**Kick-off: four-axis backgauge for our 2.5 m press brakes**

Press brake operators need a backgauge that sets flange depth, finger height and the side positions of two fingers by program. We will build 200 a year.

**Fit.** It hangs between the press's side frames, whose faces are 1,940 mm apart. Nothing may stand outside them. Each face offers six M16 bolts in two rows 191 mm apart, at 0, 449 and 828 mm from the rearmost, each reaching 18 mm into the gauge. Our hoist limits the mass to 350 kg.

**Motion**
- Depth: at least 500 mm, at 400 mm/s, repeating within 0.1 mm.
- Height: at least 180 mm, at 200 mm/s.
- Two driven fingers: at least 800 mm sideways each, past the middle of the press, at 1,000 mm/s, closing to 120 mm between centres.
- Two further fingers, set by hand, must stand at least 1,500 mm apart.

**Work.** Sheet is up to 6 mm thick. Up to 15 kg rests on each finger, and the operator may push with 500 N on each of any two at once. A finger must yield when a flange rises under it. Each needs at least 4 mm of depth trim either way, so that all four can be lined up. Nothing may sink when the power fails.

**Supply.** Drives and controls sit in the press's cabinet, which gives 230 V AC for up to 3.3 kW of motors, and 24 V DC. The gauge must unplug from it.

**Surroundings.** Mill scale, dust and oil, day in, day out.

**Making.** We are machine builders with our own machining and sheet-metal shop. There will be no moulds and no casting patterns; drill jigs are fine.

---

**A light push on a long lever**

Four fingers carry 60 kg of sheet, or 589 N. The harder case is the push: two fingers side by side put 1,000 N rearward on one end of the gauge, high above whatever guides it. Depth is what the customer measures, so stiffness in that direction comes first.

The press offers two side faces and no floor. A single central carriage would need a bridge between them and would twist under a push at one end. I use two side plates with a beam across. Each plate is S235, 930 x 230 x 23 mm, and carries two size 30 rails 164 mm apart. The M16 bolts reach 18 mm into it and stop short of the rail in its 3 mm seat.

**Two sides, one depth**

A toothed belt pulling the carriages would be simple, but its stretch would lie directly in the flange dimension. Ball screws of 25 x 10 mm with preloaded nuts keep it out. Two synchronised motors would need a fifth drive and could rack the beam if one failed, so one 1.5 kW servo turns both screws through a belt. At rated torque that belt carries only 4.8 N m / 0.028 m = 171 N.

Thrust is 4.8 x 2π / 0.010 x 0.85 = 2,560 N against the 1,000 N push. Speed is 3,000 rpm x 10 mm = 500 mm/s.

A folded box of 3 mm steel, 82 x 255 mm, ties the plates together at the front and houses the belt. Polyurethane buffers stop the carriages 25 mm beyond each limit switch. At the front ones the columns still stand 20 mm off the box.

**Lifting both ends alike**

A screw at each column would need a second motor, or a belt between moving carriages. Instead, one 1 kW servo drives a 30:1 worm gearbox. A 25 mm cross shaft takes the torque to the far side, and a 35-tooth pinion of module 2 lifts a rack on each column.

Beam, columns and fingers weigh an estimated 115 kg. With the sheet that makes 175 kg, or 1,720 N. The drive gives 4.8 x 30 x 0.7 / 0.035 = 2,880 N at 244 mm/s. The drive's current limit keeps the gearbox within its 160 N m. I don't trust the worm to hold by itself, so the motor has a spring-applied brake.

The shaft has a price. Half the sheet, 294 N at 35 mm, twists the 1,440 mm from gearbox to far pinion by 0.0048 rad, and the far end sinks 0.17 mm. That is height, not depth. The brief sets no limit for it, so the buyer has to be asked whether it will do.

Each column is 120 x 80 x 9 mm hollow section on one size 25 rail with two blocks 85 mm apart. At the top of the stroke the push acts 488 mm above their middle: 1,000 x 488 / 85 = 5.7 kN per block, plus 0.5 kN of direct load. The blocks are rated at about 26 kN. The worry is stiffness: 0.01 mm of give at each block becomes 0.11 mm at the finger. Wider spacing needs a longer rail and column, since the 430 mm rail has only 37 mm to spare. At 5.7 kN a size 25 block is likely to give that much or more, so the blocks must move apart before release. The carriage plate is 224 mm high and a block 84 mm long, which allows 140 mm at most.

That alone may not be enough. The carriage's own size 30 blocks stand 121 mm apart on two rails, and the push acts 510 mm above the ball screws: 1,000 x 510 / (2 x 121) = 2.1 kN per block. There 0.005 mm of give adds another 0.04 mm at the finger. Both spacings, and with them carriage plates, pads, rail and column, still have to be worked out from the blocks' stiffness. The model doesn't have this change yet: it still shows the column blocks 85 mm apart on the 430 mm rail.

**One beam for fingers that cross the middle**

The beam is a two-chamber aluminium extrusion, 202 mm deep and 100 mm high. With both driven fingers near mid-span, 1,000 N over 1,568 mm between columns bends it by FL³/48EI = 0.04 mm (I = 27 x 10⁶ mm⁴). The same section in steel would add about 54 kg for the lift to carry.

A screw for each finger would be long and slender, and two would have to lie side by side. A shared rack lets both fingers cross the middle, each with its own 400 W servo and 5:1 gearhead. This gives 1.27 x 5 x 0.95 / 0.018 = 335 N at 1,130 mm/s, ample for a finger of roughly 9 kg. The rack's teeth face down, so scale doesn't settle in them.

One rail lies on the front face and one on the rear, and each finger straddles the beam on one block per rail. A driven finger's motor sits behind the beam, not beside the finger. The cover is therefore only 86 mm wide, and two fingers meet at 101 mm between centres.

**Fingers firm rearward, free upward**

The tip sits on a flap hinged to the finger's slide. The sheet rests on a ledge 6 mm below the pivot, so even the middle of a 6 mm edge pushes below it and holds the flap down. A rising flange swings the flap up.

The push runs through the slide's end plate and a collar into an M8 x 1 trim screw, which pulls on the base. At its 6 mm groove, 500 N gives 18 N/mm². One turn moves the finger 1 mm. Tips are hardened 42CrMo4, flaps C45, slides and bases 6061.

**Shapes for 200 a year**

Side plates come from ready-ground flat, so only rail seats and holes are machined. Milled shoulders align the rails. Most carriage and finger plates are milled from 6061 bar or plate; round housings are turned. Covers, box and tray are laser cut and folded, which asks for bend radii and for holes near bends to be drilled afterwards. The beam's die is the one dedicated forming tool: it puts walls where threads need them. The two pulley guards are sintered from nylon powder, which needs no tool. Column, saddle and carriage pad each serve both sides.

Rails, blocks, screws with their support units, racks, pinions, gearboxes, motors and chains are bought.

**Leads across three motions**

Every motor, encoder and switch lead runs unbroken to one of two sockets, power and feedback, under a shelf at the left end of the box. Each driven finger has its own energy chain in a tray behind the beam. A hanging loop gives the height stroke, and a third chain crosses the depth stroke. There the 9 mm motor lead bends at a radius of 50 mm, only 5.6 diameters. Many chain-rated motor cables ask for 7.5 or more, so either one rated for this bend is found before release or the chain needs a larger radius.

**Building and servicing**

Each side unit is built flat with its rails, screw and carriage. The box joins the two, then belt and guards go in. Columns drop into their blocks, and the pinions are brought into mesh and dowelled. The cross shaft and the depth chain go in next. The beam then comes down on its saddles, where jack screws square it before its bolts are tightened. Hoods, fingers, their chains and the leads follow, and the tips are trimmed to one line.

In service, the lid exposes the belt, and lowering the motor plate tightens it. With the beam propped, one shaft coupling can be loosened to level it.

**Against the brief**

- Fit: met; 1,940 mm over the plates, nothing outside them, bolts as given.
- Mass, 350 kg: not settled. The estimate is 276 kg, but a tally by moving groups reaches about 314 kg, and the wider block spacing and the ball screws' cover will add to it. To be summed again with the changed parts, then weighed.
- Depth: met, 600 mm between switches at 500 mm/s; the life of the ball nuts at that speed, 3,000 rpm, is to be tested.
- Repeating within 0.1 mm: missed at full height under push, where the closely spaced blocks of column and carriage are the weak spot; to be tested once their wider spacing is worked out.
- Height: met, 200 mm at 244 mm/s.
- Driven fingers: met; 900 mm each, 324 mm past the middle, 1,130 mm/s, 101 mm between centres.
- Hand-set fingers: met, up to 1,734 mm apart.
- Push and resting sheet: met in drive force and in the sections worked above. The hand-set slide's 24 x 7 mm lip under the flap bears (147 x 118 + 500 x 10) / 32 = 700 N, or 71 N/mm² in bending against a yield of about 240. Give at the tip to be tested.
- 6 mm sheet: met; the tip's gauging faces are 8 and 11 mm high.
- Yielding to a flange: met by the hinge; the lifting force is to be tested.
- Trim: met, 5 mm each way.
- Power failure: not shown yet. The brake needs to hold 1,720 x 0.035 / 30 = 2.0 N m, and its rating must be confirmed before the motor is ordered; the other axes are horizontal.
- Supply: met, 3.3 kW of motors and two sockets.
- Scale and oil: rails stand on vertical faces, the beam's rack looks down and the columns' racks have hoods. The ball screws lie open, with only wipers on their nuts, so this need stays open: a cover for them must be designed, and their life tested.
- Making: met, no moulds or patterns.

design.py (build123d, millimetres) builds the pieces and their assembly, and ends with product, the parts list, where each made piece names the folder of its shop programs. Part 1 of 5:

FILE: design.py
"""Four-axis press brake backgauge: X depth (along y), R height (along z), Z1 and Z2 along the beam (along x)."""

import math
from collections import defaultdict, namedtuple
from contextlib import contextmanager

from build123d import *


EX, EY, EZ = Vector(1, 0, 0), Vector(0, 1, 0), Vector(0, 0, 1)
LEFT, RIGHT = -1, 1
HAND = {LEFT: "Left", RIGHT: "Right"}

# Metric screws: pitch, clearance hole, counterbore, head, key
Thread = namedtuple("Thread", "pitch clear counterbore head key")
METRIC = {3: Thread(0.5, 3.4, 6.5, 5.5, 2.5), 4: Thread(0.7, 4.5, 8, 7, 3), 5: Thread(0.8, 5.5, 9, 8.5, 4),
          6: Thread(1, 6.6, 11, 10, 5), 8: Thread(1.25, 9, 14, 13, 6), 10: Thread(1.5, 11, 18, 16, 8),
          16: Thread(2, 17.5, 26, 24, 14)}
HEAD_SINK = 0.5
DOWEL_D, PIN_L = 6, 32
DOWEL_SLOT = (9, 6.02)  # takes the second dowel of a pair, and so the scatter of their distance
LEAD_IN = 0.5
SEAT = 1  # depth of the milled seats
RAIL_SEAT, RAIL_CHAMFER = 3, 1  # the datum shoulders reach above the chamfers of rails and runner blocks
SHEET, BRACKET_T = 2, 3
X_STROKE, R_STROKE, Z_STROKE = 600, 200, 900  # working strokes
X_OVERRUN, R_OVERRUN, Z_OVERRUN = 25, 12, 30  # from a limit switch to its buffer; full speed is braked in 24, 7 and 19
CUTTER_R = 3.2  # milled inside corners
GROMMET_HOLE, GROMMET_BORE = 22, 18
TOOTHED_T = 0.6  # DIN 6797 washers, pressed flat

# Profile rails HGR30 and HGR25 with runner blocks HGH30HA, HGH25CA and HGL25CA
Guide = namedtuple("Guide", "w h pitch screw sink block_w height length steel across along gap thread")
X_GUIDE = Guide(28, 26, 80, 8, 12, 60, 45, 120, 93, 40, 60, 6, 10)
R_GUIDE = Guide(23, 22, 60, 6, 9, 48, 40, 84, 58, 35, 35, 5.5, 8)
Z_GUIDE = R_GUIDE._replace(height=36, thread=6)
PORT_DROP, PORT_D, PORT_L, PORT_PITCH, NIPPLE_L, SHORT_NIPPLE_L = 7, 6, 6, 0.75, 24, 6  # the blocks' grease ports

# Ball bearings: bore, outside, width
B6001, B6004, B6005, B6204 = (12, 28, 8), (20, 42, 12), (25, 47, 12), (20, 47, 14)
RING_PRESS, JOURNAL_PRESS = 0.02, 0.01  # N7 seats and k5 journals of the pressed rings

# Racks and pinions
MODULE, BACKLASH, PRESSURE_ANGLE = 2, 0.1, 20
TOOTH_PITCH = math.pi * MODULE
RACK_SIDE = 20
RACK_LINE = RACK_SIDE - MODULE
R_RACK_TEETH, Z_RACK_TEETH = 53, 151
R_RACK_HOLES, RACK_DOWEL_DEPTH = (-135, -45, 45, 135), 11
Z_RACK_HOLES, Z_RACK_HOLE_UP = (-400, -200, 0, 200, 400), 8
Pinion = namedtuple("Pinion", "teeth width hub_d hub_l bore key_w key_top screw")
R_PINION = Pinion(35, 24, 48, 14, 25, 8, 15.5, 6)
Z_PINION = Pinion(18, 18, 28, 12, 14, 5, 9, 5)
KEYWAY_PLAY = 0.3

# Side plates
PLATE_X, PLATE_Z = 947, 208  # inner face, lower edge
PLATE_L, PLATE_H, PLATE_T = 930, 230, 23
SCREW_UP, SCREW_OUT = 103, 34  # the ball screw's axis from the lower edge and from the inner face
X_RAIL_OFF = 82
X_RAIL_HOLES = [30 + X_GUIDE.pitch * k for k in range(12)]
SPARE_RAIL_UP = 162  # tapped row kept free for a further rail
PLATE_SEATS = [(z - X_GUIDE.w / 2, z + X_GUIDE.w / 2 + 1) for z in (SCREW_UP - X_RAIL_OFF, SCREW_UP + X_RAIL_OFF)]
SPARE_D, SPARE_HOLES = 6.8, [(47, SCREW_UP), (11, 40), (917, 40), (901, 40), (921, SCREW_UP)]
MOUNT_HOLES = [(y, z) for y in (45, 494, 873) for z in (SCREW_UP - X_RAIL_OFF, 212)]  # M16, from the press frames
BOX_SCREWS_UP = (50, 70, 90)
X_SWITCH_UP, X_SWITCH_PITCH, FLAT_SWITCH = 76, 18, (28, 10, 6)
CLIPS_Y, CLIP_UP, CLIP_LEAD, CLIP_T = (180, 380, 580, 780), 64, 7, 1.5
SCREW_X, SCREW_Z = PLATE_X - SCREW_OUT, PLATE_Z + SCREW_UP

# Ball screws 25 x 10 and their support units, BF20 at the rear and BK20 at the front
SCREW_D, SCREW_LEAD, SCREW_END_D, SCREW_KEY = 25, 10, 15, (5, 9.5)
BLOCK_W, BLOCK_H, BLOCK_SHOULDER, BLOCK_CROWN = 88, 60, 50, 52
BLOCK_BOLT, BLOCK_SINK, BLOCK_PASSAGE, BLOCK_FACE_HOLES = 35, 8.5, 32, (0, 22)
REAR_L, REAR_BOLTS, REAR_BEARING_Y, FLOAT = 26, (13,), 8, 0.5
FRONT_Y, FRONT_L, FRONT_BOLTS, FRONT_WALL = 875, 35, (8, 27), 5
PLATE_DOWELS = [REAR_L / 2, FRONT_Y + FRONT_L / 2]
CAP_SIDE, CAP_T, CAP_SCREWS = 52, 8, 38
CAP_GAP = 0.4  # the cap bears on the outer rings, whatever their width, and never on the block
CAP_SPIGOT = FRONT_L - FRONT_WALL - 2 * B6004[2] + CAP_GAP
SPACER_D, SPACER_BORE, SPACER_L, LOCK_NUT_T = 26, 20.1, 15, 8
BUFFER_D, BUFFER_BORE, REAR_BUFFER_L = 50, 26, 75
BUFFER_PLATE_H, BUFFER_PLATE_T = 57, 5
FRONT_BUFFER_L = 20

# X carriages
SHAFT_Y = 520  # the cross shaft
PAD_Y, PAD_L, PAD_T, X_BLOCK_PITCH = 560, 204, 22, 121
PAD_SCREWS, PAD_DOWELS, PAD_LIP = (-78, -30, 30, 78), (-55, 55), 4
CARRIAGE_REAR, CARRIAGE_FRONT, CARRIAGE_T = -70, 145, 25
CARRIAGE_H = 2 * X_RAIL_OFF + X_GUIDE.block_w
PAD_X = PLATE_X + RAIL_SEAT - X_GUIDE.height
CARRIAGE_X = PAD_X - PAD_T - CARRIAGE_T  # inner face
NUT_HOUSING_Y, NUT_HOUSING_L, NUT_WING, NUT_NOSE, NUT_TOP = 538, 70, 94, 66, 26
NUT_FOOT = SCREW_X - PAD_X + PAD_T
NUT_HOUSING_SCREWS = [(y, z) for y in (10, 35) for z in (-39, 39)]  # their play lets the nut find its screw
NUT_D, NUT_BODY, NUT_FLANGE_D, NUT_FLANGE_T, NUT_WIPER, NUT_CIRCLE = 40, 65, 62, 12, 8, 51  # DIN 69051 nut
NUT_ANGLES, NUT_PASSAGE, NUT_CAP_T = (45, 90, 135, 225, 270, 315), 28, 17
R_BLOCKS_UP, R_BLOCK_SEAT = (-20, 65), (-R_GUIDE.block_w / 2, R_GUIDE.block_w / 2 + 1)

# Cross box and belt drive
BOX_T, BOX_DEPTH, BOX_BOTTOM, BOX_TOP = 3, 82, -243, 12  # heights from the ball screws' axis
BOX_L = 2 * (PLATE_X + PLATE_T - BOX_T) - 1  # with its ends it stays inside the faces that bolt to the press
BOX_LIP, BOX_LIP_L, LID_T, LID_FLANGE, LID_PLAY, CLINCH_HOLE = 28, 1600, 2, 14, 0.5, 5.4
LID_SCREWS = [(x, z) for x in range(-780, 781, 390) for z in (BOX_TOP - 21, BOX_BOTTOM + 21)]
NOTCH_X, NOTCH_Z = -897, -117  # the X chain passes the box's lower left corner
PULLEY_GAP, PULLEY_GAP_UP, SCREW_HOLE = 68, 3, 36  # the screw pulleys stand through the box's top, behind the side plates
GUARD_R, GUARD_T, GUARD_L, GUARD_RIM, GUARD_PLAY = 33, 2.5, 52, 38, 0.3
GUARD_SCREW_X, GUARD_SCREWS_Y, GUARD_EAR = 44, (17, 35), 8
X_MOTOR = (-354, -185)
MOTOR_PLATE_W, MOTOR_PLATE_UP, MOTOR_PLATE_DOWN, MOTOR_PLATE_T = 186, 95, 68, 12
MOTOR_SLOTS, MOTOR_SLOT_L = (156, 56), 30
# Two plain idlers wrap the belt round the motor pulley; beside each screw a plain and a toothed one keep both runs inside the box
IDLER_Z = -102
IDLERS = {"motor idler": {s: (X_MOTOR[0] + s * 102, IDLER_Z) for s in HAND},
          "screw idler": {s: (s * (SCREW_X - 62), -21) for s in HAND},
          "toothed idler": {s: (s * (SCREW_X - 75), IDLER_Z) for s in HAND}}
IDLER_D, IDLER_W, IDLER_PASSAGE, IDLER_SEAT, STUD_FOOT, STUD_THREAD = 56, 30, 22, 20, (45, 11), 12
PULLEY_Y, PULLEY_TEETH, PULLEY_D, PULLEY_HUB, PULLEY_L = 936, 22, 54.6, 10, 40  # HTD 8M
BELT_W, BELT_BACK, BELT_TOOTH, BELT_PITCH = 25, 2.2, 3.4, 8
BELT_Y = PULLEY_Y + (PULLEY_HUB + PULLEY_L) / 2
SWITCH_GROMMET, FLOOR_GROMMETS, FLOOR_GROMMET_Y = (930, -50), (-430, -470), 42

# X energy chain, its shelf and the cabinet's sockets
X_CHAIN_X, X_CHAIN_ANCHOR, X_CHAIN_END, X_CHAIN_SPARE = -930, 595, 570, 20  # its middle, both ends, and the link that never bends
X_CHAIN_W, X_CHAIN_H, X_CHAIN_R, X_CHAIN_ROOM = 54, 29, 45, (38, 23)
X_CHAIN_SCREWS = [(x, y) for x in (-23, 23) for y in (5, 16)]  # from either end
SHELF_T, SHELF_SIDES, SHELF_H, SHELF_LAP, SHELF_BOLTS = 5, (-32, 66), 26, 66, [(45, 18), (45, 52)]  # from the chain's middle
CONNECTOR_SIZE, CONNECTOR_Y, CONNECTOR_SCREWS, CONNECTORS = (44, 118, 54), -170, (26, 90), {"Power": 38, "Feedback": -8}
SINK_D, SUNK_HEAD = 11.4, 11.2  # ISO 10642 M5
SHELF_GROMMETS = {"Power": (-815, 25), "Feedback": (-815, 54)}
GLAND_D, GLAND_L, GLAND_DROP = 36, 20, 32
DRIVER_T, DRIVER_SINK, DRIVER_ARM, DRIVER_SCREW_X, DRIVER_SCREWS = 12, 8, (-762, 515), 10, (5, 55)
HOLDER_PITCH, HOLDER_DROP, LEAD_PITCH = 32, 30, 9

# Servo motors: flange, body, length, pilot, bolt circle, shaft, shaft length, key
Servo = namedtuple("Servo", "flange body length pilot circle shaft reach key_w key_top flange_t")
SERVO_130 = Servo(130, 120, 107, 110, 145, 22, 55, 6, 13.5, 12)
SERVO_60 = Servo(60, 60, 86, 50, 70, 14, 30, 5, 9, 7)
ENCODER_D, ENCODER_L = 86, 22
POWER_SOCKET, ENCODER_SOCKET = (104, -43), (62, -119)  # out from the axis, back from the flange
SOCKET_L, PLUG_TAIL = 7, 24
Z_SOCKETS, Z_SOCKET_UP = [(8, -28), (-8, -62)], 36
GEARHEAD_L, GEARHEAD_SHAFT, GEARHEAD_RATIO, GEARHEAD_SINK, Z_PINION_AT = 68, 35, 5, 11, 5

# Worm gearbox of size 63, pinion housings and cross shaft
WORM_CENTRES, WORM_RATIO, WORM_FLANGE = 63, 30, 95
GEARBOX_X, GEARBOX_W, GEARBOX_L, GEARBOX_UP, GEARBOX_DOWN = -654, 104, 136, 72, 95
GEARBOX_PILOT, GEARBOX_CIRCLE, GEARBOX_ANGLES = 80, 95, range(0, 360, 45)  # NMRV 063 side face
GEARBOX_COVER_D, GEARBOX_COVER_CIRCLE, GEARBOX_COVER_SINK, GEARBOX_POCKET = 129, 114, 3, 8
GEARBOX_CORNERS = [(y, z) for z in (58, -68) for y in (-53, 53)]
GEARBOX_PLATE_T, GEARBOX_PLATE_INSET, GEARBOX_PLATE_R, DRUM_PLATE_T, PLATE_PILOT = 17, 5, 10, 12, (60, 3)
# Two long screws through the gearbox's upper corners and two under it draw both plates together
PLATE_DOWN, UPPER_SCREWS, LOWER_SCREWS = 117, GEARBOX_CORNERS[:2], [(-30, -103), (30, -103)]
FLANGE_ENDS, FLANGE_H, FLANGE_T, RECESS = (-70, 54), 176, 18, 2
FLANGE_SCREWS = [(y, z) for y in (-56, 24) for z in (-77, 77)]
FLANGE_DOWELS = [(0, -64), (0, 64)]  # they fix the pinion's mesh
HOUSING_D, HOUSING_BORE, HOUSING_HUB, HOUSING_PASSAGE = 100, 76, 28, 40
HOUSING_X = CARRIAGE_X - FLANGE_T + RECESS  # outer end
HOUSING_L = {LEFT: HOUSING_X + GEARBOX_X - GEARBOX_W / 2 - GEARBOX_PLATE_T - DRUM_PLATE_T + RECESS, RIGHT: 90}
HOUSING_FOOT_CIRCLE, HOUSING_RIM_CIRCLE, WINDOW_W, WINDOW_OFF = 74, 88, 26, 28
RIM_ANGLES = (75, 145, 215, 285)
HOUSING_LID_T, HOUSING_LID_SPIGOT, LID_PASSAGE = 10, 6, 36
SHAFT_D, STUB_D, STUB_NOSE, CLIP_GROOVE = 25, 24.96, 4, (19, -1.3, 0)
COUPLING_X = {LEFT: -518, RIGHT: 603}
COUPLING_D, COUPLING_L, COUPLING_SLIT, COUPLING_CUT = 50, 130, 3, 2
COUPLING_SCREWS, COUPLING_OFF, COUPLING_STEP, COUPLING_LEAN = (-49, -18, 18, 49), 18, (12, 9), 25
STUB_L = {s: HOUSING_X + STUB_NOSE - abs(COUPLING_X[s]) - 0.5 for s in HAND}
CROSS_SHAFT_L = COUPLING_X[RIGHT] - COUPLING_X[LEFT] - 1
KEY_H, PINION_KEY_L, GEARBOX_KEY_L = 7, 32, 70  # DIN 6885
BRACKET_AT, BRACKET_L, BRACKET_DROP = (29, -47), 57, 56  # cable bracket under the gearbox
BRACKET_PANEL, BRACKET_WINDOW, BRACKET_WINDOW_AT = (94, 98), (60, 30), (-54, -72)
BRACKET_SCREWS, EARTH_STUDS = [(-22, 20), (-22, 46)], [(-15, -79), (-15, -65)]

# Columns and saddles
BEAM_Y = 632
COLUMN_W, COLUMN_D, COLUMN_TOP, COLUMN_R = 80, 120, SCREW_Z + 202, 12
COLUMN_L, COLUMN_WALL, R_RAIL_L = 440, 9, 430
R_RAIL_X = CARRIAGE_X + RAIL_SEAT - R_GUIDE.height
COLUMN_X, COLUMN_Z = R_RAIL_X + RAIL_SEAT - COLUMN_W / 2, COLUMN_TOP - COLUMN_L / 2
R_RAIL_SEAT, R_RACK_SEAT = (-R_GUIDE.w / 2, R_GUIDE.w / 2 + 1), (-RACK_SIDE / 2 - 1, RACK_SIDE / 2 + 1)
R_RAIL_HOLES = [R_GUIDE.pitch * k for k in range(-3, 4)]
STOP_ENDS, STOP_W, STOP_H, STOP_SCREWS, STOP_BUMPER_UP = (-23, 37), 30, 32, (-13, 13), 17  # from its dowel
STOP_Y, STOP_DROP = -41, 195
SADDLE_IN, SADDLE_OUT, SADDLE_D, SADDLE_T = 44, 104, 168, 16
SADDLE_BOLTS = [(x, y) for x in (-34, 58) for y in (-72, 72)]  # in slots, to square the beam
SADDLE_BUMPER = {LEFT: (88, 67), RIGHT: (88, 18)}  # over the carriage plate, 5 above the R block
LUG_W, LUG_T, LUG_H, LUG_SCREWS, JACK_UP = 60, 16, 30.5, 36, 22.5
BEAM_PAD_W, BEAM_PAD_D, BEAM_PAD_T, BEAM_PAD_OFF, BEAM_PAD_SCREWS = 116, 164, 15, 12, (70, 90)
HOOD_W, HOOD_DEPTH, HOOD_UP, HOOD_DOWN, HOOD_TAB, HOOD_RETURN = 70, 140, 158, 158, 30, 32
HOOD_R, HOOD_FOOT_R, HOOD_CHEEK, HOOD_PLATE_T = 30, 18, 14, 5
HOOD_Z, HOOD_SCREWS, HOOD_SCREW_UP, HOOD_HEEL = COLUMN_TOP - 200, (-20, 20), 176, 116
BUMPER_D, BUMPER_TOP_D, BUMPER_L, BUMPER_WEB = 31, 25, 25, 8

# Beam
BEAM_L, BEAM_W, BEAM_H, BEAM_R = 1900, 202, 100, 12
BEAM_SIDE, BEAM_TOP, BEAM_FLOOR, BEAM_WEB, CHAMBER_R = 11, 7, 10, 4, 6
CHAMBER_W, CHAMBER_H = (BEAM_W - BEAM_WEB) / 2 - BEAM_SIDE, BEAM_H - BEAM_TOP - BEAM_FLOOR
CHAMBERS = [(s * (BEAM_WEB + CHAMBER_W) / 2, (BEAM_FLOOR - BEAM_TOP) / 2) for s in (-1, 1)]
BEAM_Z = COLUMN_TOP + SADDLE_T + BEAM_PAD_T + BEAM_H / 2
BEAM_SEAT = BEAM_W / 2 - SEAT
Z_RAIL_UP, Z_RACK_UP = 24, -8  # the rail's middle, the rack's back
BEAM_SEATS = (Z_RAIL_UP - Z_GUIDE.w / 2, Z_RAIL_UP + Z_GUIDE.w / 2 + 1), (Z_RACK_UP - RACK_SIDE - 1, Z_RACK_UP)
Z_RAIL_HOLES = [Z_GUIDE.pitch * k for k in range(-15, 16)]
END_CAP_T, END_CAP_PLUG, END_CAP_EDGE, END_CAP_PLAY = 7, 16, 3, 1
END_BUMPER_X, END_BUMPER_Y = 912, -12
BEAM_HOLE_X, BEAM_HOLE_D, BEAM_HOLE_DEPTH = 800, 26, BEAM_TOP + CHAMBER_R + 1
TRAY_L, TRAY_REAR, TRAY_WALL, TRAY_DROP, TRAY_LIP, TRAY_FLANGE = 1110, -203, -93, 74, 32, 30
TRAY_SCREWS = [(x, TRAY_WALL + 20) for x in range(-500, 501, 200)]
TRAY_GROMMET_X = 44  # in the floor, under the chains
CHAIN_Y, CHAIN_W, CHAIN_H, CHAIN_R, CHAIN_ROOM = -178, 40, 35, 69, (26, 25)
CHAIN_STRAIGHT, CHAIN_SCREWS, CHAIN_ANCHOR, CHAIN_THREAD = 683, (33, 20), [(12, -7), (12, 7)], 11
CHAIN_LOW = -BEAM_H / 2 - TRAY_DROP + SHEET + CHAIN_H / 2  # middle of the lower run
DOG_L, DOG_W, DOG_T, DOG_FACE, DOG_SCREWS, Z_DOG_Y = 45, 30, 9, 22, 26, -82
Z_DOG_FOOT, Z_DOG_FACE, Z_DOG_WAIST, Z_DOG_FLARE, Z_DOG_DROP = 16, 24, 22, (6, 13), 25
Switch = namedtuple("Switch", "name w length h screws sink screw_l")
Z_SENSOR = Switch("Z proximity switch", 20, 24, 30, (-4, 7), 6, 20)
R_SENSOR = Switch("Proximity switch", 22, 44, 28, (-7, 7), 4, 25)
SWITCH_SCREW_Y, Z_SWITCH_UP = 5, -21
Z_STOP_W, Z_STOP_T, Z_STOP_ENDS, Z_STOP_SCREWS, Z_BUFFER_L = 24, 18, (18, 151), (30, 74), 15  # under the beam's front edge
BEAM_HOLDERS_X, BEAM_HOLDER_Y, BEAM_EARTH = (-250, -450), -14, (-170, 20)

# Fingers: y from the beam's middle, z from the top of the base
Finger = namedtuple("Finger", "kind base slide tongue")
DRIVEN, MANUAL = Finger("Driven", 76, 64, 36), Finger("Manual", 60, 50, 24)
FINGERS = {"left finger": (-857, MANUAL), "Z1": (-409, DRIVEN), "Z2": (393, DRIVEN), "right finger": (843, MANUAL)}
FINGER_UP = 77
BASE_L, BASE_T, BASE_SCREWS = 300, 22, 17
LEG_W, LEG_T, LEG_NOTCH = 82, 12, 5  # the plates on the runner blocks
LEG_Y = BEAM_SEAT + Z_GUIDE.height
LEG_SEAT = FINGER_UP - BASE_T - Z_RAIL_UP
Z_MOTOR_DROP = Z_RAIL_UP - Z_RACK_UP + RACK_LINE + Z_PINION.teeth * MODULE / 2
LEG_DOWN, CLAMP_LEG_DOWN, DRIVE_LEG_DOWN = 26, 54, Z_MOTOR_DROP + 31
STOP_LEG_DOWN = Z_RAIL_UP + BEAM_H / 2 + Z_STOP_T  # reaches the Z buffer
DRIVE_BOSS = 14  # behind the sunk gearhead
CLAMP_DROP, CLAMP_SCREW_L = Z_RAIL_UP - Z_RACK_UP + RACK_SIDE / 2, 60
SLIDE_REAR, SLIDE_SHOULDER, SLIDE_T = -158, 178, 18
PIVOT_Y, PIVOT_UP, TONGUE_END, PIVOT_BORE = 192, 13, 204, 6.03
LIP_END, LIP_T = 224, 7  # the flap rests on it
SLOTS_Y, SLOT_L, SLOT_W, SINK_W, LOCK_Y = (-80, 40), 36, 8.02, 16.4, -22
SHOULDER_D, SHOULDER_L, SHOULDER_SEAT, SHOULDER_THREAD = 8, 12, 3, 11  # ISO 7379 screws in the slots
TRIM, TRIM_PITCH, TRIM_DROP = 5, 1, 9
END_PLATE_W, END_PLATE_T, END_PLATE_DOWN, END_SCREWS, END_SCREW_UP = 60, 10, 16, 36, 10
FLAP_T, FLAP_REAR, FLAP_FORK, FLAP_POCKET, FLAP_STEP, FLAP_END, FORK_PLAY = 17, -10, 15, 34, 42, 61, 0.1  # from the pivot
FLAP_TOP = SLIDE_T - PIVOT_UP
TIP_T, TIP_STEP, TIP_END, TIP_SCREW_Y, TIP_EDGE, TIP_DOWEL, TIP_ROOT = 8, 68, 118, 51, 8, 4, 0.5
TIP_LEDGE = -6  # the sheet pushes below the pivot, and so holds the flap down
TIP_RELIEF = (5, 1.5)  # the groove at the foot of the second face
FINGER_BUMPER = (4, -10)
KNOB_D, KNOB_HEAD, KNOB_NECK_D, KNOB_L, KNOB_BORE_L, KNOB_SCREW_AT = 32, 24, 24, 39, 18, 8
TRIM_D, TRIM_BORE, TRIM_STUB, TRIM_COLLAR, TRIM_END, TRIM_THREAD = 8, 8.05, 15, (14, 3), 37, 24
TRIM_FLAT, TRIM_FLAT_L, WAVE_T, WAVE_GAP = 3.2, 11, 0.5, 0.7
E_CLIP = (6, 12, 0.7)  # DIN 6799: groove, outside, thickness
SLOT_FLOOR = SHOULDER_L - SHOULDER_SEAT - WAVE_GAP
LOCK_D, LOCK_L, LOCK_STUD_UP, LOCK_BOSS = 30, 28, 10, (16, 1.5)
COVER_L, COVER_UP, COVER_R, COVER_PLAY = 148, 58, 30, 0.4
COVER_W = LEG_W + 2 * SHEET + COVER_PLAY
COVER_SCREWS, COVER_SIDE_SCREW_UP = 71, 49
COVER_CHAIN_Y = CHAIN_Y + LEG_Y + LEG_T
COVER_PORT, COVER_PORT_AT = (28, 12), (COVER_CHAIN_Y, 47)  # the vent under the chain's end is widened for the leads
COVER_DOWN = DRIVE_LEG_DOWN - Z_MOTOR_DROP + SHEET
VENT, VENT_PITCH, VENT_AT, VENTS = (26, 4), (40, 10), (-70, 22), (3, 6)
CHAIN_BRACKET_H, CHAIN_BRACKET_L, CHAIN_BRACKET_FOOT, CHAIN_BRACKET_SCREWS = 36, 56, 19, (-13, 14)

X_RANGE = [REAR_L + BUFFER_PLATE_T + REAR_BUFFER_L - NUT_HOUSING_Y,  # at the front buffers the columns stand 20 off the cross box
           FRONT_Y - FRONT_BUFFER_L - NUT_HOUSING_Y - NUT_HOUSING_L - NUT_FLANGE_T - NUT_CAP_T]
R_LOW = SCREW_Z + CARRIAGE_H / 2 + BUMPER_L - COLUMN_TOP
R_RANGE = [R_LOW, R_LOW + R_STROKE + 2 * R_OVERRUN]
STOP_UP = COLUMN_Z - SCREW_Z + R_RANGE[1] - STOP_DROP + STOP_ENDS[1] + BUMPER_L - STOP_ENDS[0]  # the carriage's stop
Z_OUTER = 606  # 33 before the chain's end
Z_STOP_X = Z_OUTER + LEG_W / 2 + Z_BUFFER_L + Z_STOP_W / 2
# Each limit switch stays covered through the whole overrun
X_SWITCH_Y = [NUT_HOUSING_Y + X_RANGE[0] + X_OVERRUN + y for y in (0, X_STROKE + NUT_HOUSING_L)]
R_SWITCH_UP, R_DOGS_UP, R_DOG_Y = COLUMN_Z - SCREW_Z + sum(R_RANGE) / 2, [s * (R_STROKE + DOG_L) / 2 for s in (-1, 1)], 39
Z_DOG_X = round(Z_OUTER - Z_OVERRUN + (LEG_W + Z_SENSOR.w + DOG_L) / 2)
X_CHAIN_LOOP = X_CHAIN_ANCHOR + X_CHAIN_SPARE - X_RANGE[0] / 2  # it rolls at half the speed, as far as the cross box's front
FLAP_SWING = 132
SHEET_KG = 15  # the share of the work that rests on one finger

UP = (Align.CENTER, Align.CENTER, Align.MIN)
DOWN = (Align.CENTER, Align.CENTER, Align.MAX)


# ---------------------------------------------------------------- features

def frame(origin, z=EZ, x=None):
    """The place at origin whose z axis, and x axis if given, point those ways."""
    return Plane(Vector(origin), x_dir=x, z_dir=z).location


def grid(a, b):
    return [(i * a / 2, j * b / 2) for i in (-1, 1) for j in (-1, 1)]


def ring(d, angles=(45, 135, 225, 315)):
    return [(d / 2 * math.cos(math.radians(a)), d / 2 * math.sin(math.radians(a))) for a in angles]


def level(points, z):
    return [(x, y, z) for x, y in points]


def slab(xs, ys, zs, mode=Mode.ADD):
    """A block between two x, two y and two z."""
    with Locations(tuple(sum(pair) / 2 for pair in (xs, ys, zs))):
        Box(*(abs(b - a) for a, b in (xs, ys, zs)), mode=mode)


def boss(points, out, d, height):
    with Locations(*[frame(p, out) for p in points]):
        Cylinder(d / 2, height, align=UP)


def drill(points, out, d, depth, point=False):
    """Holes into the face that looks along out; a blind one ends in the drill's point."""
    with Locations(*[frame(p, out) for p in points]):
        Cylinder(d / 2, depth, align=DOWN, mode=Mode.SUBTRACT)
    if point:
        with Locations(*[frame(Vector(p) - out * depth, -out) for p in points]):
            Cone(d / 2, 0, d / 2 * math.tan(math.radians(20)), align=UP, mode=Mode.SUBTRACT)


def tap(points, out, size, depth, blind=True, pitch=None):
    """Tapped holes; a blind one is drilled three pitches deeper."""
    pitch = pitch or METRIC[size].pitch
    drill(points, out, size, depth)
    if blind:
        drill(points, out, round(size - pitch, 1), depth + 3 * pitch, point=True)


def counterbore(points, out, size, depth, sink=None):
    with Locations(*[frame(p, out) for p in points]):
        Cylinder(METRIC[size].clear / 2, depth, align=DOWN, mode=Mode.SUBTRACT)
        Cylinder(METRIC[size].counterbore / 2, sink or size + HEAD_SINK, align=DOWN, mode=Mode.SUBTRACT)


def seat(point, out, d, depth):
    """A bored seat, H7, with its lead-in."""
    drill([point], out, d, depth)
    with Locations(frame(point, -out)):
        Cone(d / 2 + LEAD_IN, d / 2, LEAD_IN, align=UP, mode=Mode.SUBTRACT)


def outline(corners, plane=Plane.XY):
    """A sketch through corners (x, y) or (x, y, radius)."""
    points = [c[:2] for c in corners]
    if sum(a[0] * b[1] - a[1] * b[0] for a, b in zip(points, points[1:] + points[:1])) < 0:
        points.reverse()
    with BuildSketch(plane) as sketch:
        Polygon(*points, align=None)
        for x, y, radius in (c for c in corners if len(c) == 3):
            fillet(sketch.vertices().sort_by_distance((x, y, 0))[0], radius)
    return sketch.sketch


def folded(path, t, plane):
    """The section of a sheet that lies to the left of path; a corner (x, y, r) has the inner radius r, the others t."""
    points = [Vector(*p[:2]) for p in path]
    normals = [EZ.cross((b - a).normalized()) for a, b in zip(points, points[1:])]
    near, far = [path[0]], [tuple(points[0] + normals[0] * t)[:2]]
    for corner, point, a, b in zip(path[1:-1], points[1:], normals, normals[1:]):
        radius, leftward = corner[2] if len(corner) == 3 else t, a.cross(b).Z > 0
        near.append((*corner[:2], radius + t * leftward))
        far.append((*tuple(point + (a + b) * t)[:2], radius + t * (not leftward)))
    return outline([*near, path[-1], tuple(points[-1] + normals[-1] * t)[:2], *far[::-1]], plane)


def steps(start, *lengths, edge=LEAD_IN):
    """The contour (radius, z) of stepped diameters (d, to z), chamfered at both ends; a negative edge opens a bore's mouths."""
    points = []
    for d, end in lengths:
        points += [(d / 2, start), (d / 2, end)]
        start = end
    if not edge:
        return points
    (r0, z0), (r1, z1) = points[0], points[-1]
    return [(r0 - edge, z0), (r0, z0 + abs(edge)), *points[1:-1], (r1, z1 - abs(edge)), (r1 - edge, z1)]


def turned(outer, inner=None):
    """The half section between two contours, to revolve about z."""
    return outline([*outer, *(inner or [(0, outer[0][1]), (0, outer[-1][1])])[::-1]], Plane.XZ)


def gear(teeth, plane):
    """Involute teeth, one of them on +x."""
    pitch_r, angle = teeth * MODULE / 2, math.radians(PRESSURE_ANGLE)
    base, root, tip = pitch_r * math.cos(angle), pitch_r - 1.25 * MODULE, pitch_r + MODULE
    radii = [max(base, root) + (tip - max(base, root)) * f for f in (0, 0.2, 0.55, 1)]

    def flank(k, way, r):
        roll = math.acos(min(base / r, 1))
        half = (TOOTH_PITCH / 2 - BACKLASH) / (2 * pitch_r) + math.tan(angle) - angle - math.tan(roll) + roll
        return Vector(r, 0).rotate(Axis.Z, 360 * k / teeth + way * math.degrees(half))

    with BuildSketch(plane) as sketch:
        with BuildLine():
            for k in range(teeth):
                for way in (-1, 1):
                    Spline(*[flank(k, way, r) for r in radii])
                    if root < base:
                        Line(flank(k, way, root), flank(k, way, base))
                RadiusArc(flank(k, 1, tip), flank(k, -1, tip), tip)
                RadiusArc(flank(k + 1, -1, root), flank(k, 1, root), root)
        make_face()
    return sketch.sketch


def rack_section(teeth):
    """A rack along x with its back on z = 0; each end lies in the middle of a gap."""
    slope, half = math.tan(math.radians(PRESSURE_ANGLE)), (TOOTH_PITCH / 2 - BACKLASH) / 2
    end, root = teeth * TOOTH_PITCH / 2, RACK_LINE - 1.25 * MODULE
    foot, crest = half + 1.25 * MODULE * slope, half - MODULE * slope
    points = [(end, root), (end, 0), (-end, 0), (-end, root)]
    for k in range(teeth):
        x = (k + 0.5) * TOOTH_PITCH - end
        points += [(x - foot, root), (x - crest, RACK_SIDE), (x + crest, RACK_SIDE), (x + foot, root)]
    return outline(points, Plane.XZ)


# ---------------------------------------------------------------- X axis: made pieces

def side_plate(side):
    """Origin: the rear lower corner of the inner face."""
    inward, rails = EX * -side, (SCREW_UP - X_RAIL_OFF, SCREW_UP + X_RAIL_OFF)
    front = [FRONT_Y + y for y in FRONT_BOLTS]
    with BuildPart() as plate:
        slab((0, side * PLATE_T), (0, PLATE_L), (0, PLATE_H))
        for heights in PLATE_SEATS:  # HGR30 rails, pressed against the lower shoulder
            slab((0, side * RAIL_SEAT), (0, PLATE_L), heights, Mode.SUBTRACT)
        tap([(side * RAIL_SEAT, y, z) for y in X_RAIL_HOLES for z in rails], inward, 8, 13)
        tap([(0, y, SCREW_UP + z) for y in (*REAR_BOLTS, *front) for z in (-BLOCK_BOLT, BLOCK_BOLT)], inward, 8, 16)
        drill([(0, y, SCREW_UP) for y in PLATE_DOWELS], inward, DOWEL_D, PLATE_T)
        tap([(0, y, SPARE_RAIL_UP) for y in X_RAIL_HOLES], inward, 8, PLATE_T, blind=False)
        drill([(0, y, z) for y, z in SPARE_HOLES], inward, SPARE_D, PLATE_T)
        tap([(0, y, z) for y, z in MOUNT_HOLES], inward, 16, PLATE_T, blind=False)  # the press's bolts go 18 deep, short of the rail
        tap([(side * PLATE_T / 2, PLATE_L, z) for z in BOX_SCREWS_UP], EY, 8, 15)
        if side == RIGHT:
            tap([(0, y + s * X_SWITCH_PITCH / 2, X_SWITCH_UP) for y in X_SWITCH_Y for s in (-1, 1)], inward, 3, 8)
            tap([(0, y, CLIP_UP) for y in CLIPS_Y], inward, 3, 8)
    return plate.part


def make_left_side_plate():
    return side_plate(LEFT)


def make_right_side_plate():
    return side_plate(RIGHT)


def make_buffer_plate():
    """The steel back of the rear buffer; z along the screw, +x toward the side plate."""
    with BuildPart() as plate:
        with BuildSketch():
            with Locations(((BUFFER_PLATE_H - BUFFER_D) / 2, 0)):
                RectangleRounded(BUFFER_PLATE_H, BLOCK_W, 2)
            Circle(BLOCK_PASSAGE / 2, mode=Mode.SUBTRACT)
        extrude(amount=BUFFER_PLATE_T)
    return plate.part


def make_screw_buffer(length):
    with BuildPart() as buffer:
        Cylinder(BUFFER_D / 2, length, align=UP)
        Hole(BUFFER_BORE / 2)
    return buffer.part


def make_nut_housing():
    """z along the screw, +x toward the side plate."""
    with BuildPart() as housing:
        slab((-NUT_FOOT, PAD_T - NUT_FOOT), (-NUT_WING / 2, NUT_WING / 2), (0, NUT_HOUSING_L))
        slab((-NUT_FOOT, NUT_TOP), (-NUT_NOSE / 2, NUT_NOSE / 2), (0, NUT_HOUSING_L))
        drill([(0, 0, NUT_HOUSING_L)], EZ, NUT_PASSAGE, NUT_HOUSING_L)
        seat((0, 0, NUT_HOUSING_L), EZ, NUT_D, NUT_BODY + 1)  # DIN 69051 nut
        tap(level(ring(NUT_CIRCLE, NUT_ANGLES), NUT_HOUSING_L), EZ, 6, 14)
        tap([(-NUT_FOOT, y, z) for z, y in NUT_HOUSING_SCREWS], -EX, 8, PAD_T, blind=False)
    return housing.part


def make_nut_cap():
    """On the ball nut's flange: it meets the front buffer and shields the wiper"""
    with BuildPart() as cap:
        with BuildSketch():
            Circle(NUT_NOSE / 2)
            Rectangle(2 * NUT_TOP, NUT_NOSE, mode=Mode.INTERSECT)
        extrude(amount=NUT_CAP_T)
        drill([(0, 0, 0)], -EZ, NUT_PASSAGE, NUT_CAP_T)
        drill([(0, 0, 0)], -EZ, NUT_D, NUT_WIPER + 0.5)
        counterbore(level(ring(NUT_CIRCLE, NUT_ANGLES), NUT_CAP_T), EZ, 6, NUT_CAP_T)
    return cap.part


PAD_BLOCK_SCREWS = [(x + s * X_BLOCK_PITCH / 2, y) for s in (-1, 1) for x, y in grid(X_GUIDE.along, X_GUIDE.across)]


def make_carriage_pad():
    """Ties two HGH30HA blocks together, its lip against their datum sides; x along the rail.
    The holes are the same from both ends, so one piece serves above and below."""
    edge = X_GUIDE.block_w / 2
    with BuildPart() as pad:
        Box(PAD_L, X_GUIDE.block_w, PAD_T, align=UP)
        slab((-PAD_L / 2, PAD_L / 2), (edge, edge + PAD_LIP), (-RAIL_SEAT, PAD_T))
        counterbore(level(PAD_BLOCK_SCREWS, PAD_T), EZ, 8, PAD_T)
        tap([(x, 0, PAD_T) for x in PAD_SCREWS], EZ, 8, PAD_T, blind=False)
        drill([(x, 0, PAD_T) for x in PAD_DOWELS], EZ, DOWEL_D, PAD_T)
    return pad.part


# Holes of the carriage plate, (y, z) from the cross shaft. Only the lower pad is dowelled; the upper one follows its rail.
CARRIAGE_SCREWS = ([(PAD_Y - SHAFT_Y + y, z) for y in PAD_SCREWS[:-1] for z in (-X_RAIL_OFF, X_RAIL_OFF)]
                   + [(NUT_HOUSING_Y - SHAFT_Y + y, z) for y, z in NUT_HOUSING_SCREWS])
CARRIAGE_DOWELS = [(PAD_Y - SHAFT_Y + y, -X_RAIL_OFF) for y in PAD_DOWELS]
CARRIAGE_SLOT_DEPTH = PIN_L / 2 + 1
R_BLOCK_SCREWS = [(BEAM_Y - SHAFT_Y + y, up + z) for up in R_BLOCKS_UP for y, z in grid(R_GUIDE.across, R_GUIDE.along)]
R_SWITCH_X, R_CLIP = 17, (10, 110)  # the switch's screws in the plate's front edge, its lead's clip in the lower one
DRIVER_HOLES = [(-DRIVER_SCREW_X, y, -CARRIAGE_H / 2) for y in DRIVER_SCREWS]


def carriage_plate(side):
    """Origin: the cross shaft's axis on the inner face."""
    inward, heights = EX * -side, (-CARRIAGE_H / 2, CARRIAGE_H / 2)
    with BuildPart() as plate:
        slab((0, side * CARRIAGE_T), (CARRIAGE_REAR, CARRIAGE_FRONT), heights)
        slab((0, side * RAIL_SEAT), [BEAM_Y - SHAFT_Y + y for y in R_BLOCK_SEAT], heights, Mode.SUBTRACT)  # HGH25CA blocks, against the rear shoulder
        counterbore([(0, y, z) for y, z in CARRIAGE_SCREWS], inward, 8, CARRIAGE_T)
        counterbore([(side * CARRIAGE_T, y, z) for y, z in R_BLOCK_SCREWS], -inward, 6, CARRIAGE_T)
        tap([(0, y, z) for y, z in FLANGE_SCREWS] + [(0, BEAM_Y - SHAFT_Y + STOP_Y, STOP_UP + z) for z in STOP_SCREWS],
            inward, 8, CARRIAGE_T, blind=False)
        drill([(0, y, z) for y, z in (CARRIAGE_DOWELS[1], *FLANGE_DOWELS, (BEAM_Y - SHAFT_Y + STOP_Y, STOP_UP))], inward, DOWEL_D, CARRIAGE_T)
        with BuildSketch(Plane.YZ.offset(side * CARRIAGE_T)):
            with Locations(CARRIAGE_DOWELS[0]):
                SlotOverall(*DOWEL_SLOT)
        extrude(amount=-side * CARRIAGE_SLOT_DEPTH, mode=Mode.SUBTRACT)
        if side == LEFT:
            tap([(-R_SWITCH_X, CARRIAGE_FRONT, R_SWITCH_UP + z) for z in R_SENSOR.screws], EY, 3, 8.5)
            tap([(-R_CLIP[0], R_CLIP[1], heights[0])], -EZ, 3, 6)
            tap(DRIVER_HOLES, -EZ, 6, 12)
    return plate.part


def make_left_carriage_plate():
    return carriage_plate(LEFT)


def make_right_carriage_plate():
    return carriage_plate(RIGHT)


BOX_FLOOR_HOLES = [*((x, FLOOR_GROMMET_Y) for x in FLOOR_GROMMETS), *SHELF_GROMMETS.values()]
GUARD_SCREWS = {s: [(s * (SCREW_X + GUARD_SCREW_X), y) for y in GUARD_SCREWS_Y] for s in HAND}


def make_cross_box():
    """A lipped channel, open toward the press bed. Origin: on the rear face, midway between the ball screws."""
    path = [(BOX_DEPTH, BOX_TOP - BOX_LIP), (BOX_DEPTH, BOX_TOP), (0, BOX_TOP), (0, BOX_BOTTOM),
            (BOX_DEPTH, BOX_BOTTOM), (BOX_DEPTH, BOX_BOTTOM + BOX_LIP)]

    def wall(points, centre=(0, 0)):
        return [(centre[0] + x, 0, centre[1] + z) for x, z in points]

    with BuildPart() as box:
        extrude(folded(path, BOX_T, Plane.YZ), BOX_L / 2, both=True)
        for s in (-1, 1):  # the lips stop short of the pulleys
            slab((s * BOX_LIP_L / 2, s * BOX_L / 2), (BOX_DEPTH - 3 * BOX_T, BOX_DEPTH), (BOX_BOTTOM, BOX_TOP), Mode.SUBTRACT)
            slab([s * SCREW_X + k * PULLEY_GAP / 2 for k in (-1, 1)], (0, BOX_DEPTH), (PULLEY_GAP_UP, BOX_TOP), Mode.SUBTRACT)
            drill(level(GUARD_SCREWS[s], BOX_TOP), EZ, CLINCH_HOLE, BOX_T)
        notch = [(NOTCH_X, BOX_BOTTOM), (NOTCH_X, NOTCH_Z, 2 * BOX_T), (-BOX_L / 2, NOTCH_Z, BOX_T), (-BOX_L / 2, 0), (-BOX_L, 0), (-BOX_L, BOX_BOTTOM)]
        extrude(outline(notch, Plane.XZ), BOX_DEPTH, dir=EY, mode=Mode.SUBTRACT)
        with BuildSketch(Plane.XZ):
            with Locations(X_MOTOR):
                SlotOverall(80, 64, rotation=90)
        extrude(amount=-BOX_T, mode=Mode.SUBTRACT)
        drill(wall([(-SCREW_X, 0), (SCREW_X, 0)]), -EY, SCREW_HOLE, BOX_T)
        drill(wall([(s * (PLATE_X + PLATE_T / 2), z - SCREW_UP) for s in (-1, 1) for z in BOX_SCREWS_UP])
              + wall([at for pair in IDLERS.values() for at in pair.values()]) + wall(grid(*MOTOR_SLOTS), X_MOTOR), -EY, METRIC[8].clear, BOX_T)
        drill(wall([SWITCH_GROMMET]), -EY, GROMMET_HOLE, BOX_T)
        drill(level(BOX_FLOOR_HOLES, BOX_BOTTOM), -EZ, GROMMET_HOLE, BOX_T)
        drill([(X_CHAIN_X + x, y, BOX_BOTTOM) for x, y in SHELF_BOLTS], -EZ, METRIC[8].clear, BOX_T)
        drill([(x, BOX_DEPTH, z) for x, z in LID_SCREWS], EY, CLINCH_HOLE, BOX_T)  # M4 clinch nuts
    return box.part


def box_outline(plane):
    return outline([(0, BOX_BOTTOM, 2 * BOX_T), (BOX_DEPTH, BOX_BOTTOM, BOX_T), (BOX_DEPTH, BOX_TOP, BOX_T), (0, BOX_TOP, 2 * BOX_T)], plane)


def make_box_end():
    with BuildPart() as end:
        extrude(box_outline(Plane.XY), BOX_T)
    return end.part


def make_stepped_box_end():
    """Closes the box's left end round the X chain's way"""
    path = [(NOTCH_X, BOX_BOTTOM), (NOTCH_X, NOTCH_Z), (-BOX_L / 2, NOTCH_Z), (-BOX_L / 2, BOX_TOP)]
    with BuildPart() as end:
        extrude(folded(path, BOX_T, Plane.XZ), BOX_DEPTH, dir=EY)
        extrude(box_outline(Plane.YZ), BOX_L, both=True, mode=Mode.INTERSECT)
    return end.part


def make_box_lid():
    """Guards the belt; its flanges lap over the box's top and floor from end to end"""
    top, bottom, back = BOX_TOP + LID_PLAY, BOX_BOTTOM - LID_PLAY, BOX_DEPTH - LID_FLANGE
    x, z = NOTCH_X - BOX_T, NOTCH_Z - BOX_T
    with BuildPart() as lid:
        extrude(folded([(back, top), (BOX_DEPTH, top), (BOX_DEPTH, bottom), (back, bottom)], LID_T, Plane.YZ), BOX_L / 2 + BOX_T, both=True)
        extrude(outline([(x, 2 * bottom), (x, z, BOX_T), (-BOX_L, z), (-BOX_L, 2 * bottom)], Plane.XZ), 2 * BOX_DEPTH, dir=EY, mode=Mode.SUBTRACT)
        drill([(x, BOX_DEPTH, z) for x, z in LID_SCREWS], -EY, 5, LID_T)
    return lid.part


def pulley_guard(side):
    """Shuts the gap in the box's top over a screw pulley. Origin: the screw's axis on the box's rear face"""
    front, tongue, ear = BOX_DEPTH - LID_FLANGE - LID_PLAY, PULLEY_GAP / 2 - GUARD_PLAY, GUARD_SCREW_X + GUARD_EAR
    near, far = GUARD_SCREWS_Y[0] - GUARD_EAR, GUARD_SCREWS_Y[1] + GUARD_EAR
    rim = [(-GUARD_RIM, 0, 2), (GUARD_RIM, 0, 2), (GUARD_RIM, near, 3), (ear, near, 4), (ear, far, 4), (GUARD_RIM, far, 3),
           (GUARD_RIM, front, 2), (-GUARD_RIM, front, 2)]
    with BuildPart() as guard:
        boss([(0, 0, 0)], EY, 2 * (GUARD_R + GUARD_T), GUARD_L)
        fillet(guard.faces().sort_by(Axis.Y)[-1].edges(), GUARD_T)
        split(bisect_by=Plane.XY.offset(BOX_TOP))
        extrude(outline([(side * c[0], *c[1:]) for c in rim], Plane.XY.offset(BOX_TOP)), GUARD_T)
        slab((-tongue, tongue), (0, GUARD_T), (PULLEY_GAP_UP + 1, BOX_TOP))  # locates it in the gap
        drill([(0, GUARD_T, 0)], -EY, 2 * GUARD_R, GUARD_L - 2 * GUARD_T)
        drill([(0, 0, 0)], -EY, SCREW_HOLE, GUARD_T)
        drill([(side * GUARD_SCREW_X, y, BOX_TOP) for y in GUARD_SCREWS_Y], -EZ, METRIC[4].clear, GUARD_T)
    return guard.part


def make_left_pulley_guard():
    return pulley_guard(LEFT)


def make_right_pulley_guard():
    return pulley_guard(RIGHT)


SHELF_CHAIN_SCREWS = [(x, X_CHAIN_ANCHOR - PLATE_L + y) for x, y in X_CHAIN_SCREWS]
SHELF_CONNECTOR_SCREWS = sorted((across + x, CONNECTOR_Y + y) for across in CONNECTORS.values() for x, y in grid(*CONNECTOR_SCREWS))
SHELF_SUNK_SCREWS, SHELF_EARTH_SCREWS = SHELF_CONNECTOR_SCREWS[:-2], SHELF_CONNECTOR_SCREWS[-2:]  # under the chain, and beside it


def make_chain_shelf(drilled=True):
    """The X chain lies on it and the sockets hang under it. Origin: on its top, under the cross box's rear face"""
    (outer, inner), rear = SHELF_SIDES, X_CHAIN_ANCHOR - PLATE_L - 3
    with BuildPart() as shelf:
        extrude(folded([(outer, -SHELF_T), (inner, -SHELF_T), (inner, -SHELF_H)], SHELF_T, Plane.XZ.offset(-rear)), SHELF_LAP - rear, dir=EY)
        if drilled:  # after bending
            drill(level(SHELF_BOLTS, 0), EZ, METRIC[8].clear, SHELF_T)
            drill(level(SHELF_CHAIN_SCREWS, 0), EZ, METRIC[4].clear, SHELF_T)
            drill(level(SHELF_EARTH_SCREWS, 0), EZ, METRIC[5].clear, SHELF_T)
            with Locations(*SHELF_SUNK_SCREWS):
                CounterSinkHole(METRIC[5].clear / 2, SINK_D / 2, SHELF_T, counter_sink_angle=90)
    return shelf.part

# Holes of the chain driver, from the left carriage plate's origin
DRIVER_CHAIN_SCREWS = [(X_CHAIN_X + CARRIAGE_X + x, X_CHAIN_END - SHAFT_Y + y) for x, y in X_CHAIN_SCREWS]
DRIVER_HOLDER_SCREWS = [(DRIVER_ARM[0] + CARRIAGE_X + s * HOLDER_PITCH / 2, DRIVER_ARM[1] - SHAFT_Y) for s in (-1, 1)]


def make_chain_driver():
    """Under the left carriage plate: it draws the X chain, and its arm holds the leads between hood and rack"""
    outer, rear, front = X_CHAIN_X + CARRIAGE_X - X_CHAIN_W / 2 - 4, DRIVER_CHAIN_SCREWS[0][1] - 8, DRIVER_CHAIN_SCREWS[-1][1] + 8
    tip, arm = DRIVER_HOLDER_SCREWS[1][0] + 6, DRIVER_HOLDER_SCREWS[1][1]
    with BuildPart() as driver:
        extrude(outline([(outer, front, 3), (outer, rear, 3), (-2 * DRIVER_SCREW_X, arm - 10, 3), (tip, arm - 10, 3),
                         (tip, arm + 10, 3), (0, arm + 10, 7), (0, front, 3)]), -DRIVER_T)
        counterbore([(x, y, -DRIVER_T) for x, y, _ in DRIVER_HOLES], -EZ, 6, DRIVER_T)
        counterbore(level(DRIVER_CHAIN_SCREWS, 0), EZ, 4, DRIVER_T, DRIVER_SINK)
        tap(level(DRIVER_HOLDER_SCREWS, 0), EZ, 5, DRIVER_T, blind=False)
    return driver.part


def make_motor_plate():
    """Slides down in its slots to tighten the belt."""
    with BuildPart() as plate:
        with BuildSketch():
            with Locations((0, (MOTOR_PLATE_UP - MOTOR_PLATE_DOWN) / 2)):
                Rectangle(MOTOR_PLATE_W, MOTOR_PLATE_UP + MOTOR_PLATE_DOWN)
            with Locations(*grid(*MOTOR_SLOTS)):
                SlotOverall(MOTOR_SLOT_L, METRIC[8].clear, rotation=90, mode=Mode.SUBTRACT)
        extrude(amount=MOTOR_PLATE_T)
        seat((0, 0, MOTOR_PLATE_T), EZ, SERVO_130.pilot, MOTOR_PLATE_T)  # 130 servo flange
        tap(level(ring(SERVO_130.circle), MOTOR_PLATE_T), EZ, 8, MOTOR_PLATE_T, blind=False)
    return plate.part


IDLER_CLIP = IDLER_SEAT + 2 * B6001[2]
STUD_GROOVE = (11.5, IDLER_CLIP, IDLER_CLIP + 1.1)  # DIN 471
IDLER_STUD = steps(0, STUD_FOOT, (16, IDLER_SEAT), (B6001[0], IDLER_CLIP), STUD_GROOVE[::2], (B6001[0], IDLER_CLIP + 4))
IDLER = steps(0, (IDLER_D, IDLER_W)), steps(0, (IDLER_PASSAGE, IDLER_W / 2 - B6001[2]), (B6001[1] - RING_PRESS, IDLER_W), edge=-LEAD_IN)


def make_idler_stud():
    with BuildPart() as stud:
        revolve(turned(IDLER_STUD), Axis.Z)
        tap([(0, 0, 0)], -EZ, 8, 12)
    return stud.part


def make_idler():
    with BuildPart() as idler:
        revolve(turned(*IDLER), Axis.Z)
    return idler.part


# ---------------------------------------------------------------- R axis: made pieces

def make_housing_flange():
    """z inward from the carriage plate, +x toward the column."""
    with BuildPart() as flange:
        slab(FLANGE_ENDS, (-FLANGE_H / 2, FLANGE_H / 2), (0, FLANGE_T))
        seat((0, 0, FLANGE_T), EZ, HOUSING_D, RECESS)
        drill([(0, 0, FLANGE_T)], EZ, HOUSING_PASSAGE, FLANGE_T)
        counterbore(level(ring(HOUSING_FOOT_CIRCLE), 0), -EZ, 8, FLANGE_T)
        counterbore(level(FLANGE_SCREWS, FLANGE_T), EZ, 8, FLANGE_T)
        drill([(*FLANGE_DOWELS[0], FLANGE_T)], EZ, DOWEL_D, FLANGE_T)
        with BuildSketch():
            with Locations(FLANGE_DOWELS[1]):
                SlotOverall(*DOWEL_SLOT, rotation=90)
        extrude(amount=FLANGE_T, mode=Mode.SUBTRACT)
    return flange.part


HOUSING = {s: (steps(0, (HOUSING_D - 0.1, length)),
               steps(0, (B6204[1] - RING_PRESS, B6204[2]), (HOUSING_PASSAGE, HOUSING_HUB), (HOUSING_BORE, length), edge=-LEAD_IN))
           for s, length in HOUSING_L.items()}
WINDOW_AT = HOUSING_X - COLUMN_X


def pinion_housing(side):
    """A drum round the pinion, with a window on +x through which the rack runs."""
    with BuildPart() as housing:
        revolve(turned(*HOUSING[side]), Axis.Z)
        slab((WINDOW_OFF, HOUSING_D), (-HOUSING_D, HOUSING_D), (WINDOW_AT - WINDOW_W / 2, WINDOW_AT + WINDOW_W / 2), Mode.SUBTRACT)
        tap(level(ring(HOUSING_FOOT_CIRCLE), 0), -EZ, 8, 16)
        tap(level(ring(HOUSING_RIM_CIRCLE, RIM_ANGLES), HOUSING_L[side]), EZ, 6, 16)
    return housing.part


def make_left_pinion_housing():
    return pinion_housing(LEFT)


def make_right_pinion_housing():
    return pinion_housing(RIGHT)


HOUSING_LID = (steps(-HOUSING_LID_SPIGOT, (HOUSING_BORE - 0.06, 0), (HOUSING_D - 0.1, HOUSING_LID_T)),
               steps(-HOUSING_LID_SPIGOT, (B6005[1] - RING_PRESS, B6005[2] - HOUSING_LID_SPIGOT), (LID_PASSAGE, HOUSING_LID_T), edge=-LEAD_IN))


def make_housing_lid():
    with BuildPart() as lid:
        revolve(turned(*HOUSING_LID), Axis.Z)
        drill(level(ring(HOUSING_RIM_CIRCLE, RIM_ANGLES), HOUSING_LID_T), EZ, METRIC[6].clear, HOUSING_LID_T)
    return lid.part


def gearbox_outline(inset, radius):
    w = GEARBOX_L / 2 - inset
    return outline([(x, y, radius) for x, y in ((-w, inset - PLATE_DOWN), (w, inset - PLATE_DOWN), (w, GEARBOX_UP - inset), (-w, GEARBOX_UP - inset))])


def make_drum_plate():
    """Closes the left pinion housing, at z = 0; its spigot centres the gearbox plate."""
    with BuildPart() as plate:
        extrude(gearbox_outline(0, 4), DRUM_PLATE_T)
        boss([(0, 0, DRUM_PLATE_T)], EZ, PLATE_PILOT[0] - 0.04, PLATE_PILOT[1])
        seat((0, 0, 0), -EZ, HOUSING_D, RECESS)
        drill([(0, 0, 0)], -EZ, HOUSING_PASSAGE, DRUM_PLATE_T + PLATE_PILOT[1])
        counterbore(level(ring(HOUSING_RIM_CIRCLE, RIM_ANGLES), DRUM_PLATE_T), EZ, 6, DRUM_PLATE_T)
        tap(level(UPPER_SCREWS + LOWER_SCREWS, DRUM_PLATE_T), EZ, 8, DRUM_PLATE_T, blind=False)
    return plate.part


def make_gearbox_plate():
    """Goes on the gearbox first, and with it on the drum plate, at z = 0."""
    with BuildPart() as plate:
        extrude(gearbox_outline(GEARBOX_PLATE_INSET, GEARBOX_PLATE_R), GEARBOX_PLATE_T)
        seat((0, 0, 0), -EZ, PLATE_PILOT[0], GEARBOX_PLATE_T)
        seat((0, 0, GEARBOX_PLATE_T), EZ, GEARBOX_PILOT, 3.5)  # NMRV 063: spigot 80 h8, M8 on a circle of 95
        counterbore(level(ring(GEARBOX_CIRCLE, GEARBOX_ANGLES), 0), -EZ, 8, GEARBOX_PLATE_T)
        drill(level(UPPER_SCREWS + LOWER_SCREWS, 0), -EZ, METRIC[8].clear, GEARBOX_PLATE_T)
    return plate.part


JOURNAL_D = B6204[0] + JOURNAL_PRESS
STUB = {s: steps(-STUB_NOSE, (JOURNAL_D, CLIP_GROOVE[1]), CLIP_GROOVE[::2], (JOURNAL_D, B6204[2]), (STUB_D, length - STUB_NOSE))  # DIN 471 groove
        for s, length in STUB_L.items()}
PINION_AT = WINDOW_AT - R_PINION.width / 2 - R_PINION.hub_l
PINION_KEY = (PINION_AT + (R_PINION.hub_l + R_PINION.width) / 2, PINION_KEY_L)
STUB_KEYS = {LEFT: [PINION_KEY, (HOUSING_X + GEARBOX_X, GEARBOX_KEY_L)], RIGHT: [PINION_KEY]}
KEY_FLOOR = R_PINION.key_top - KEY_H


def stub_shaft(side):
    """z inward from the outer face of its 6204 bearing."""
    with BuildPart() as shaft:
        revolve(turned(STUB[side]), Axis.Z)
        with BuildSketch(Plane.YZ.offset(KEY_FLOOR)):  # DIN 6885 keyways
            for z, length in STUB_KEYS[side]:
                with Locations((0, z)):
                    SlotOverall(length, R_PINION.key_w, rotation=90)
        extrude(amount=KEY_H, mode=Mode.SUBTRACT)
    return shaft.part


def make_left_stub_shaft():
    return stub_shaft(LEFT)


def make_right_stub_shaft():
    return stub_shaft(RIGHT)


COUPLING = (steps(-COUPLING_L / 2, (COUPLING_D, COUPLING_L / 2), edge=1), steps(-COUPLING_L / 2, (SHAFT_D, COUPLING_L / 2), edge=-LEAD_IN))


def make_coupling():
    """Slit along +x and half across; two screws draw each end shut."""
    ends = (-COUPLING_L / 2, COUPLING_L / 2)
    with BuildPart() as coupling:
        revolve(turned(*COUPLING), Axis.Z)
        slab((COUPLING_STEP[0], COUPLING_D), (COUPLING_STEP[1], COUPLING_D), ends, Mode.SUBTRACT)
        drill([(COUPLING_OFF, COUPLING_STEP[1], z) for z in COUPLING_SCREWS], EY, METRIC[6].clear, COUPLING_STEP[1])
        tap([(COUPLING_OFF, 0, z) for z in COUPLING_SCREWS], EY, 6, COUPLING_D / 2, blind=False)
        slab((0, COUPLING_D), (-COUPLING_SLIT / 2, COUPLING_SLIT / 2), ends, Mode.SUBTRACT)
        slab((0, COUPLING_D), (-COUPLING_D, COUPLING_D), (-COUPLING_CUT / 2, COUPLING_CUT / 2), Mode.SUBTRACT)
    return coupling.part


CROSS_SHAFT = steps(0, (STUB_D, CROSS_SHAFT_L), edge=0.4)


def make_cross_shaft():
    with BuildPart() as shaft:
        revolve(turned(CROSS_SHAFT), Axis.Z)
    return shaft.part
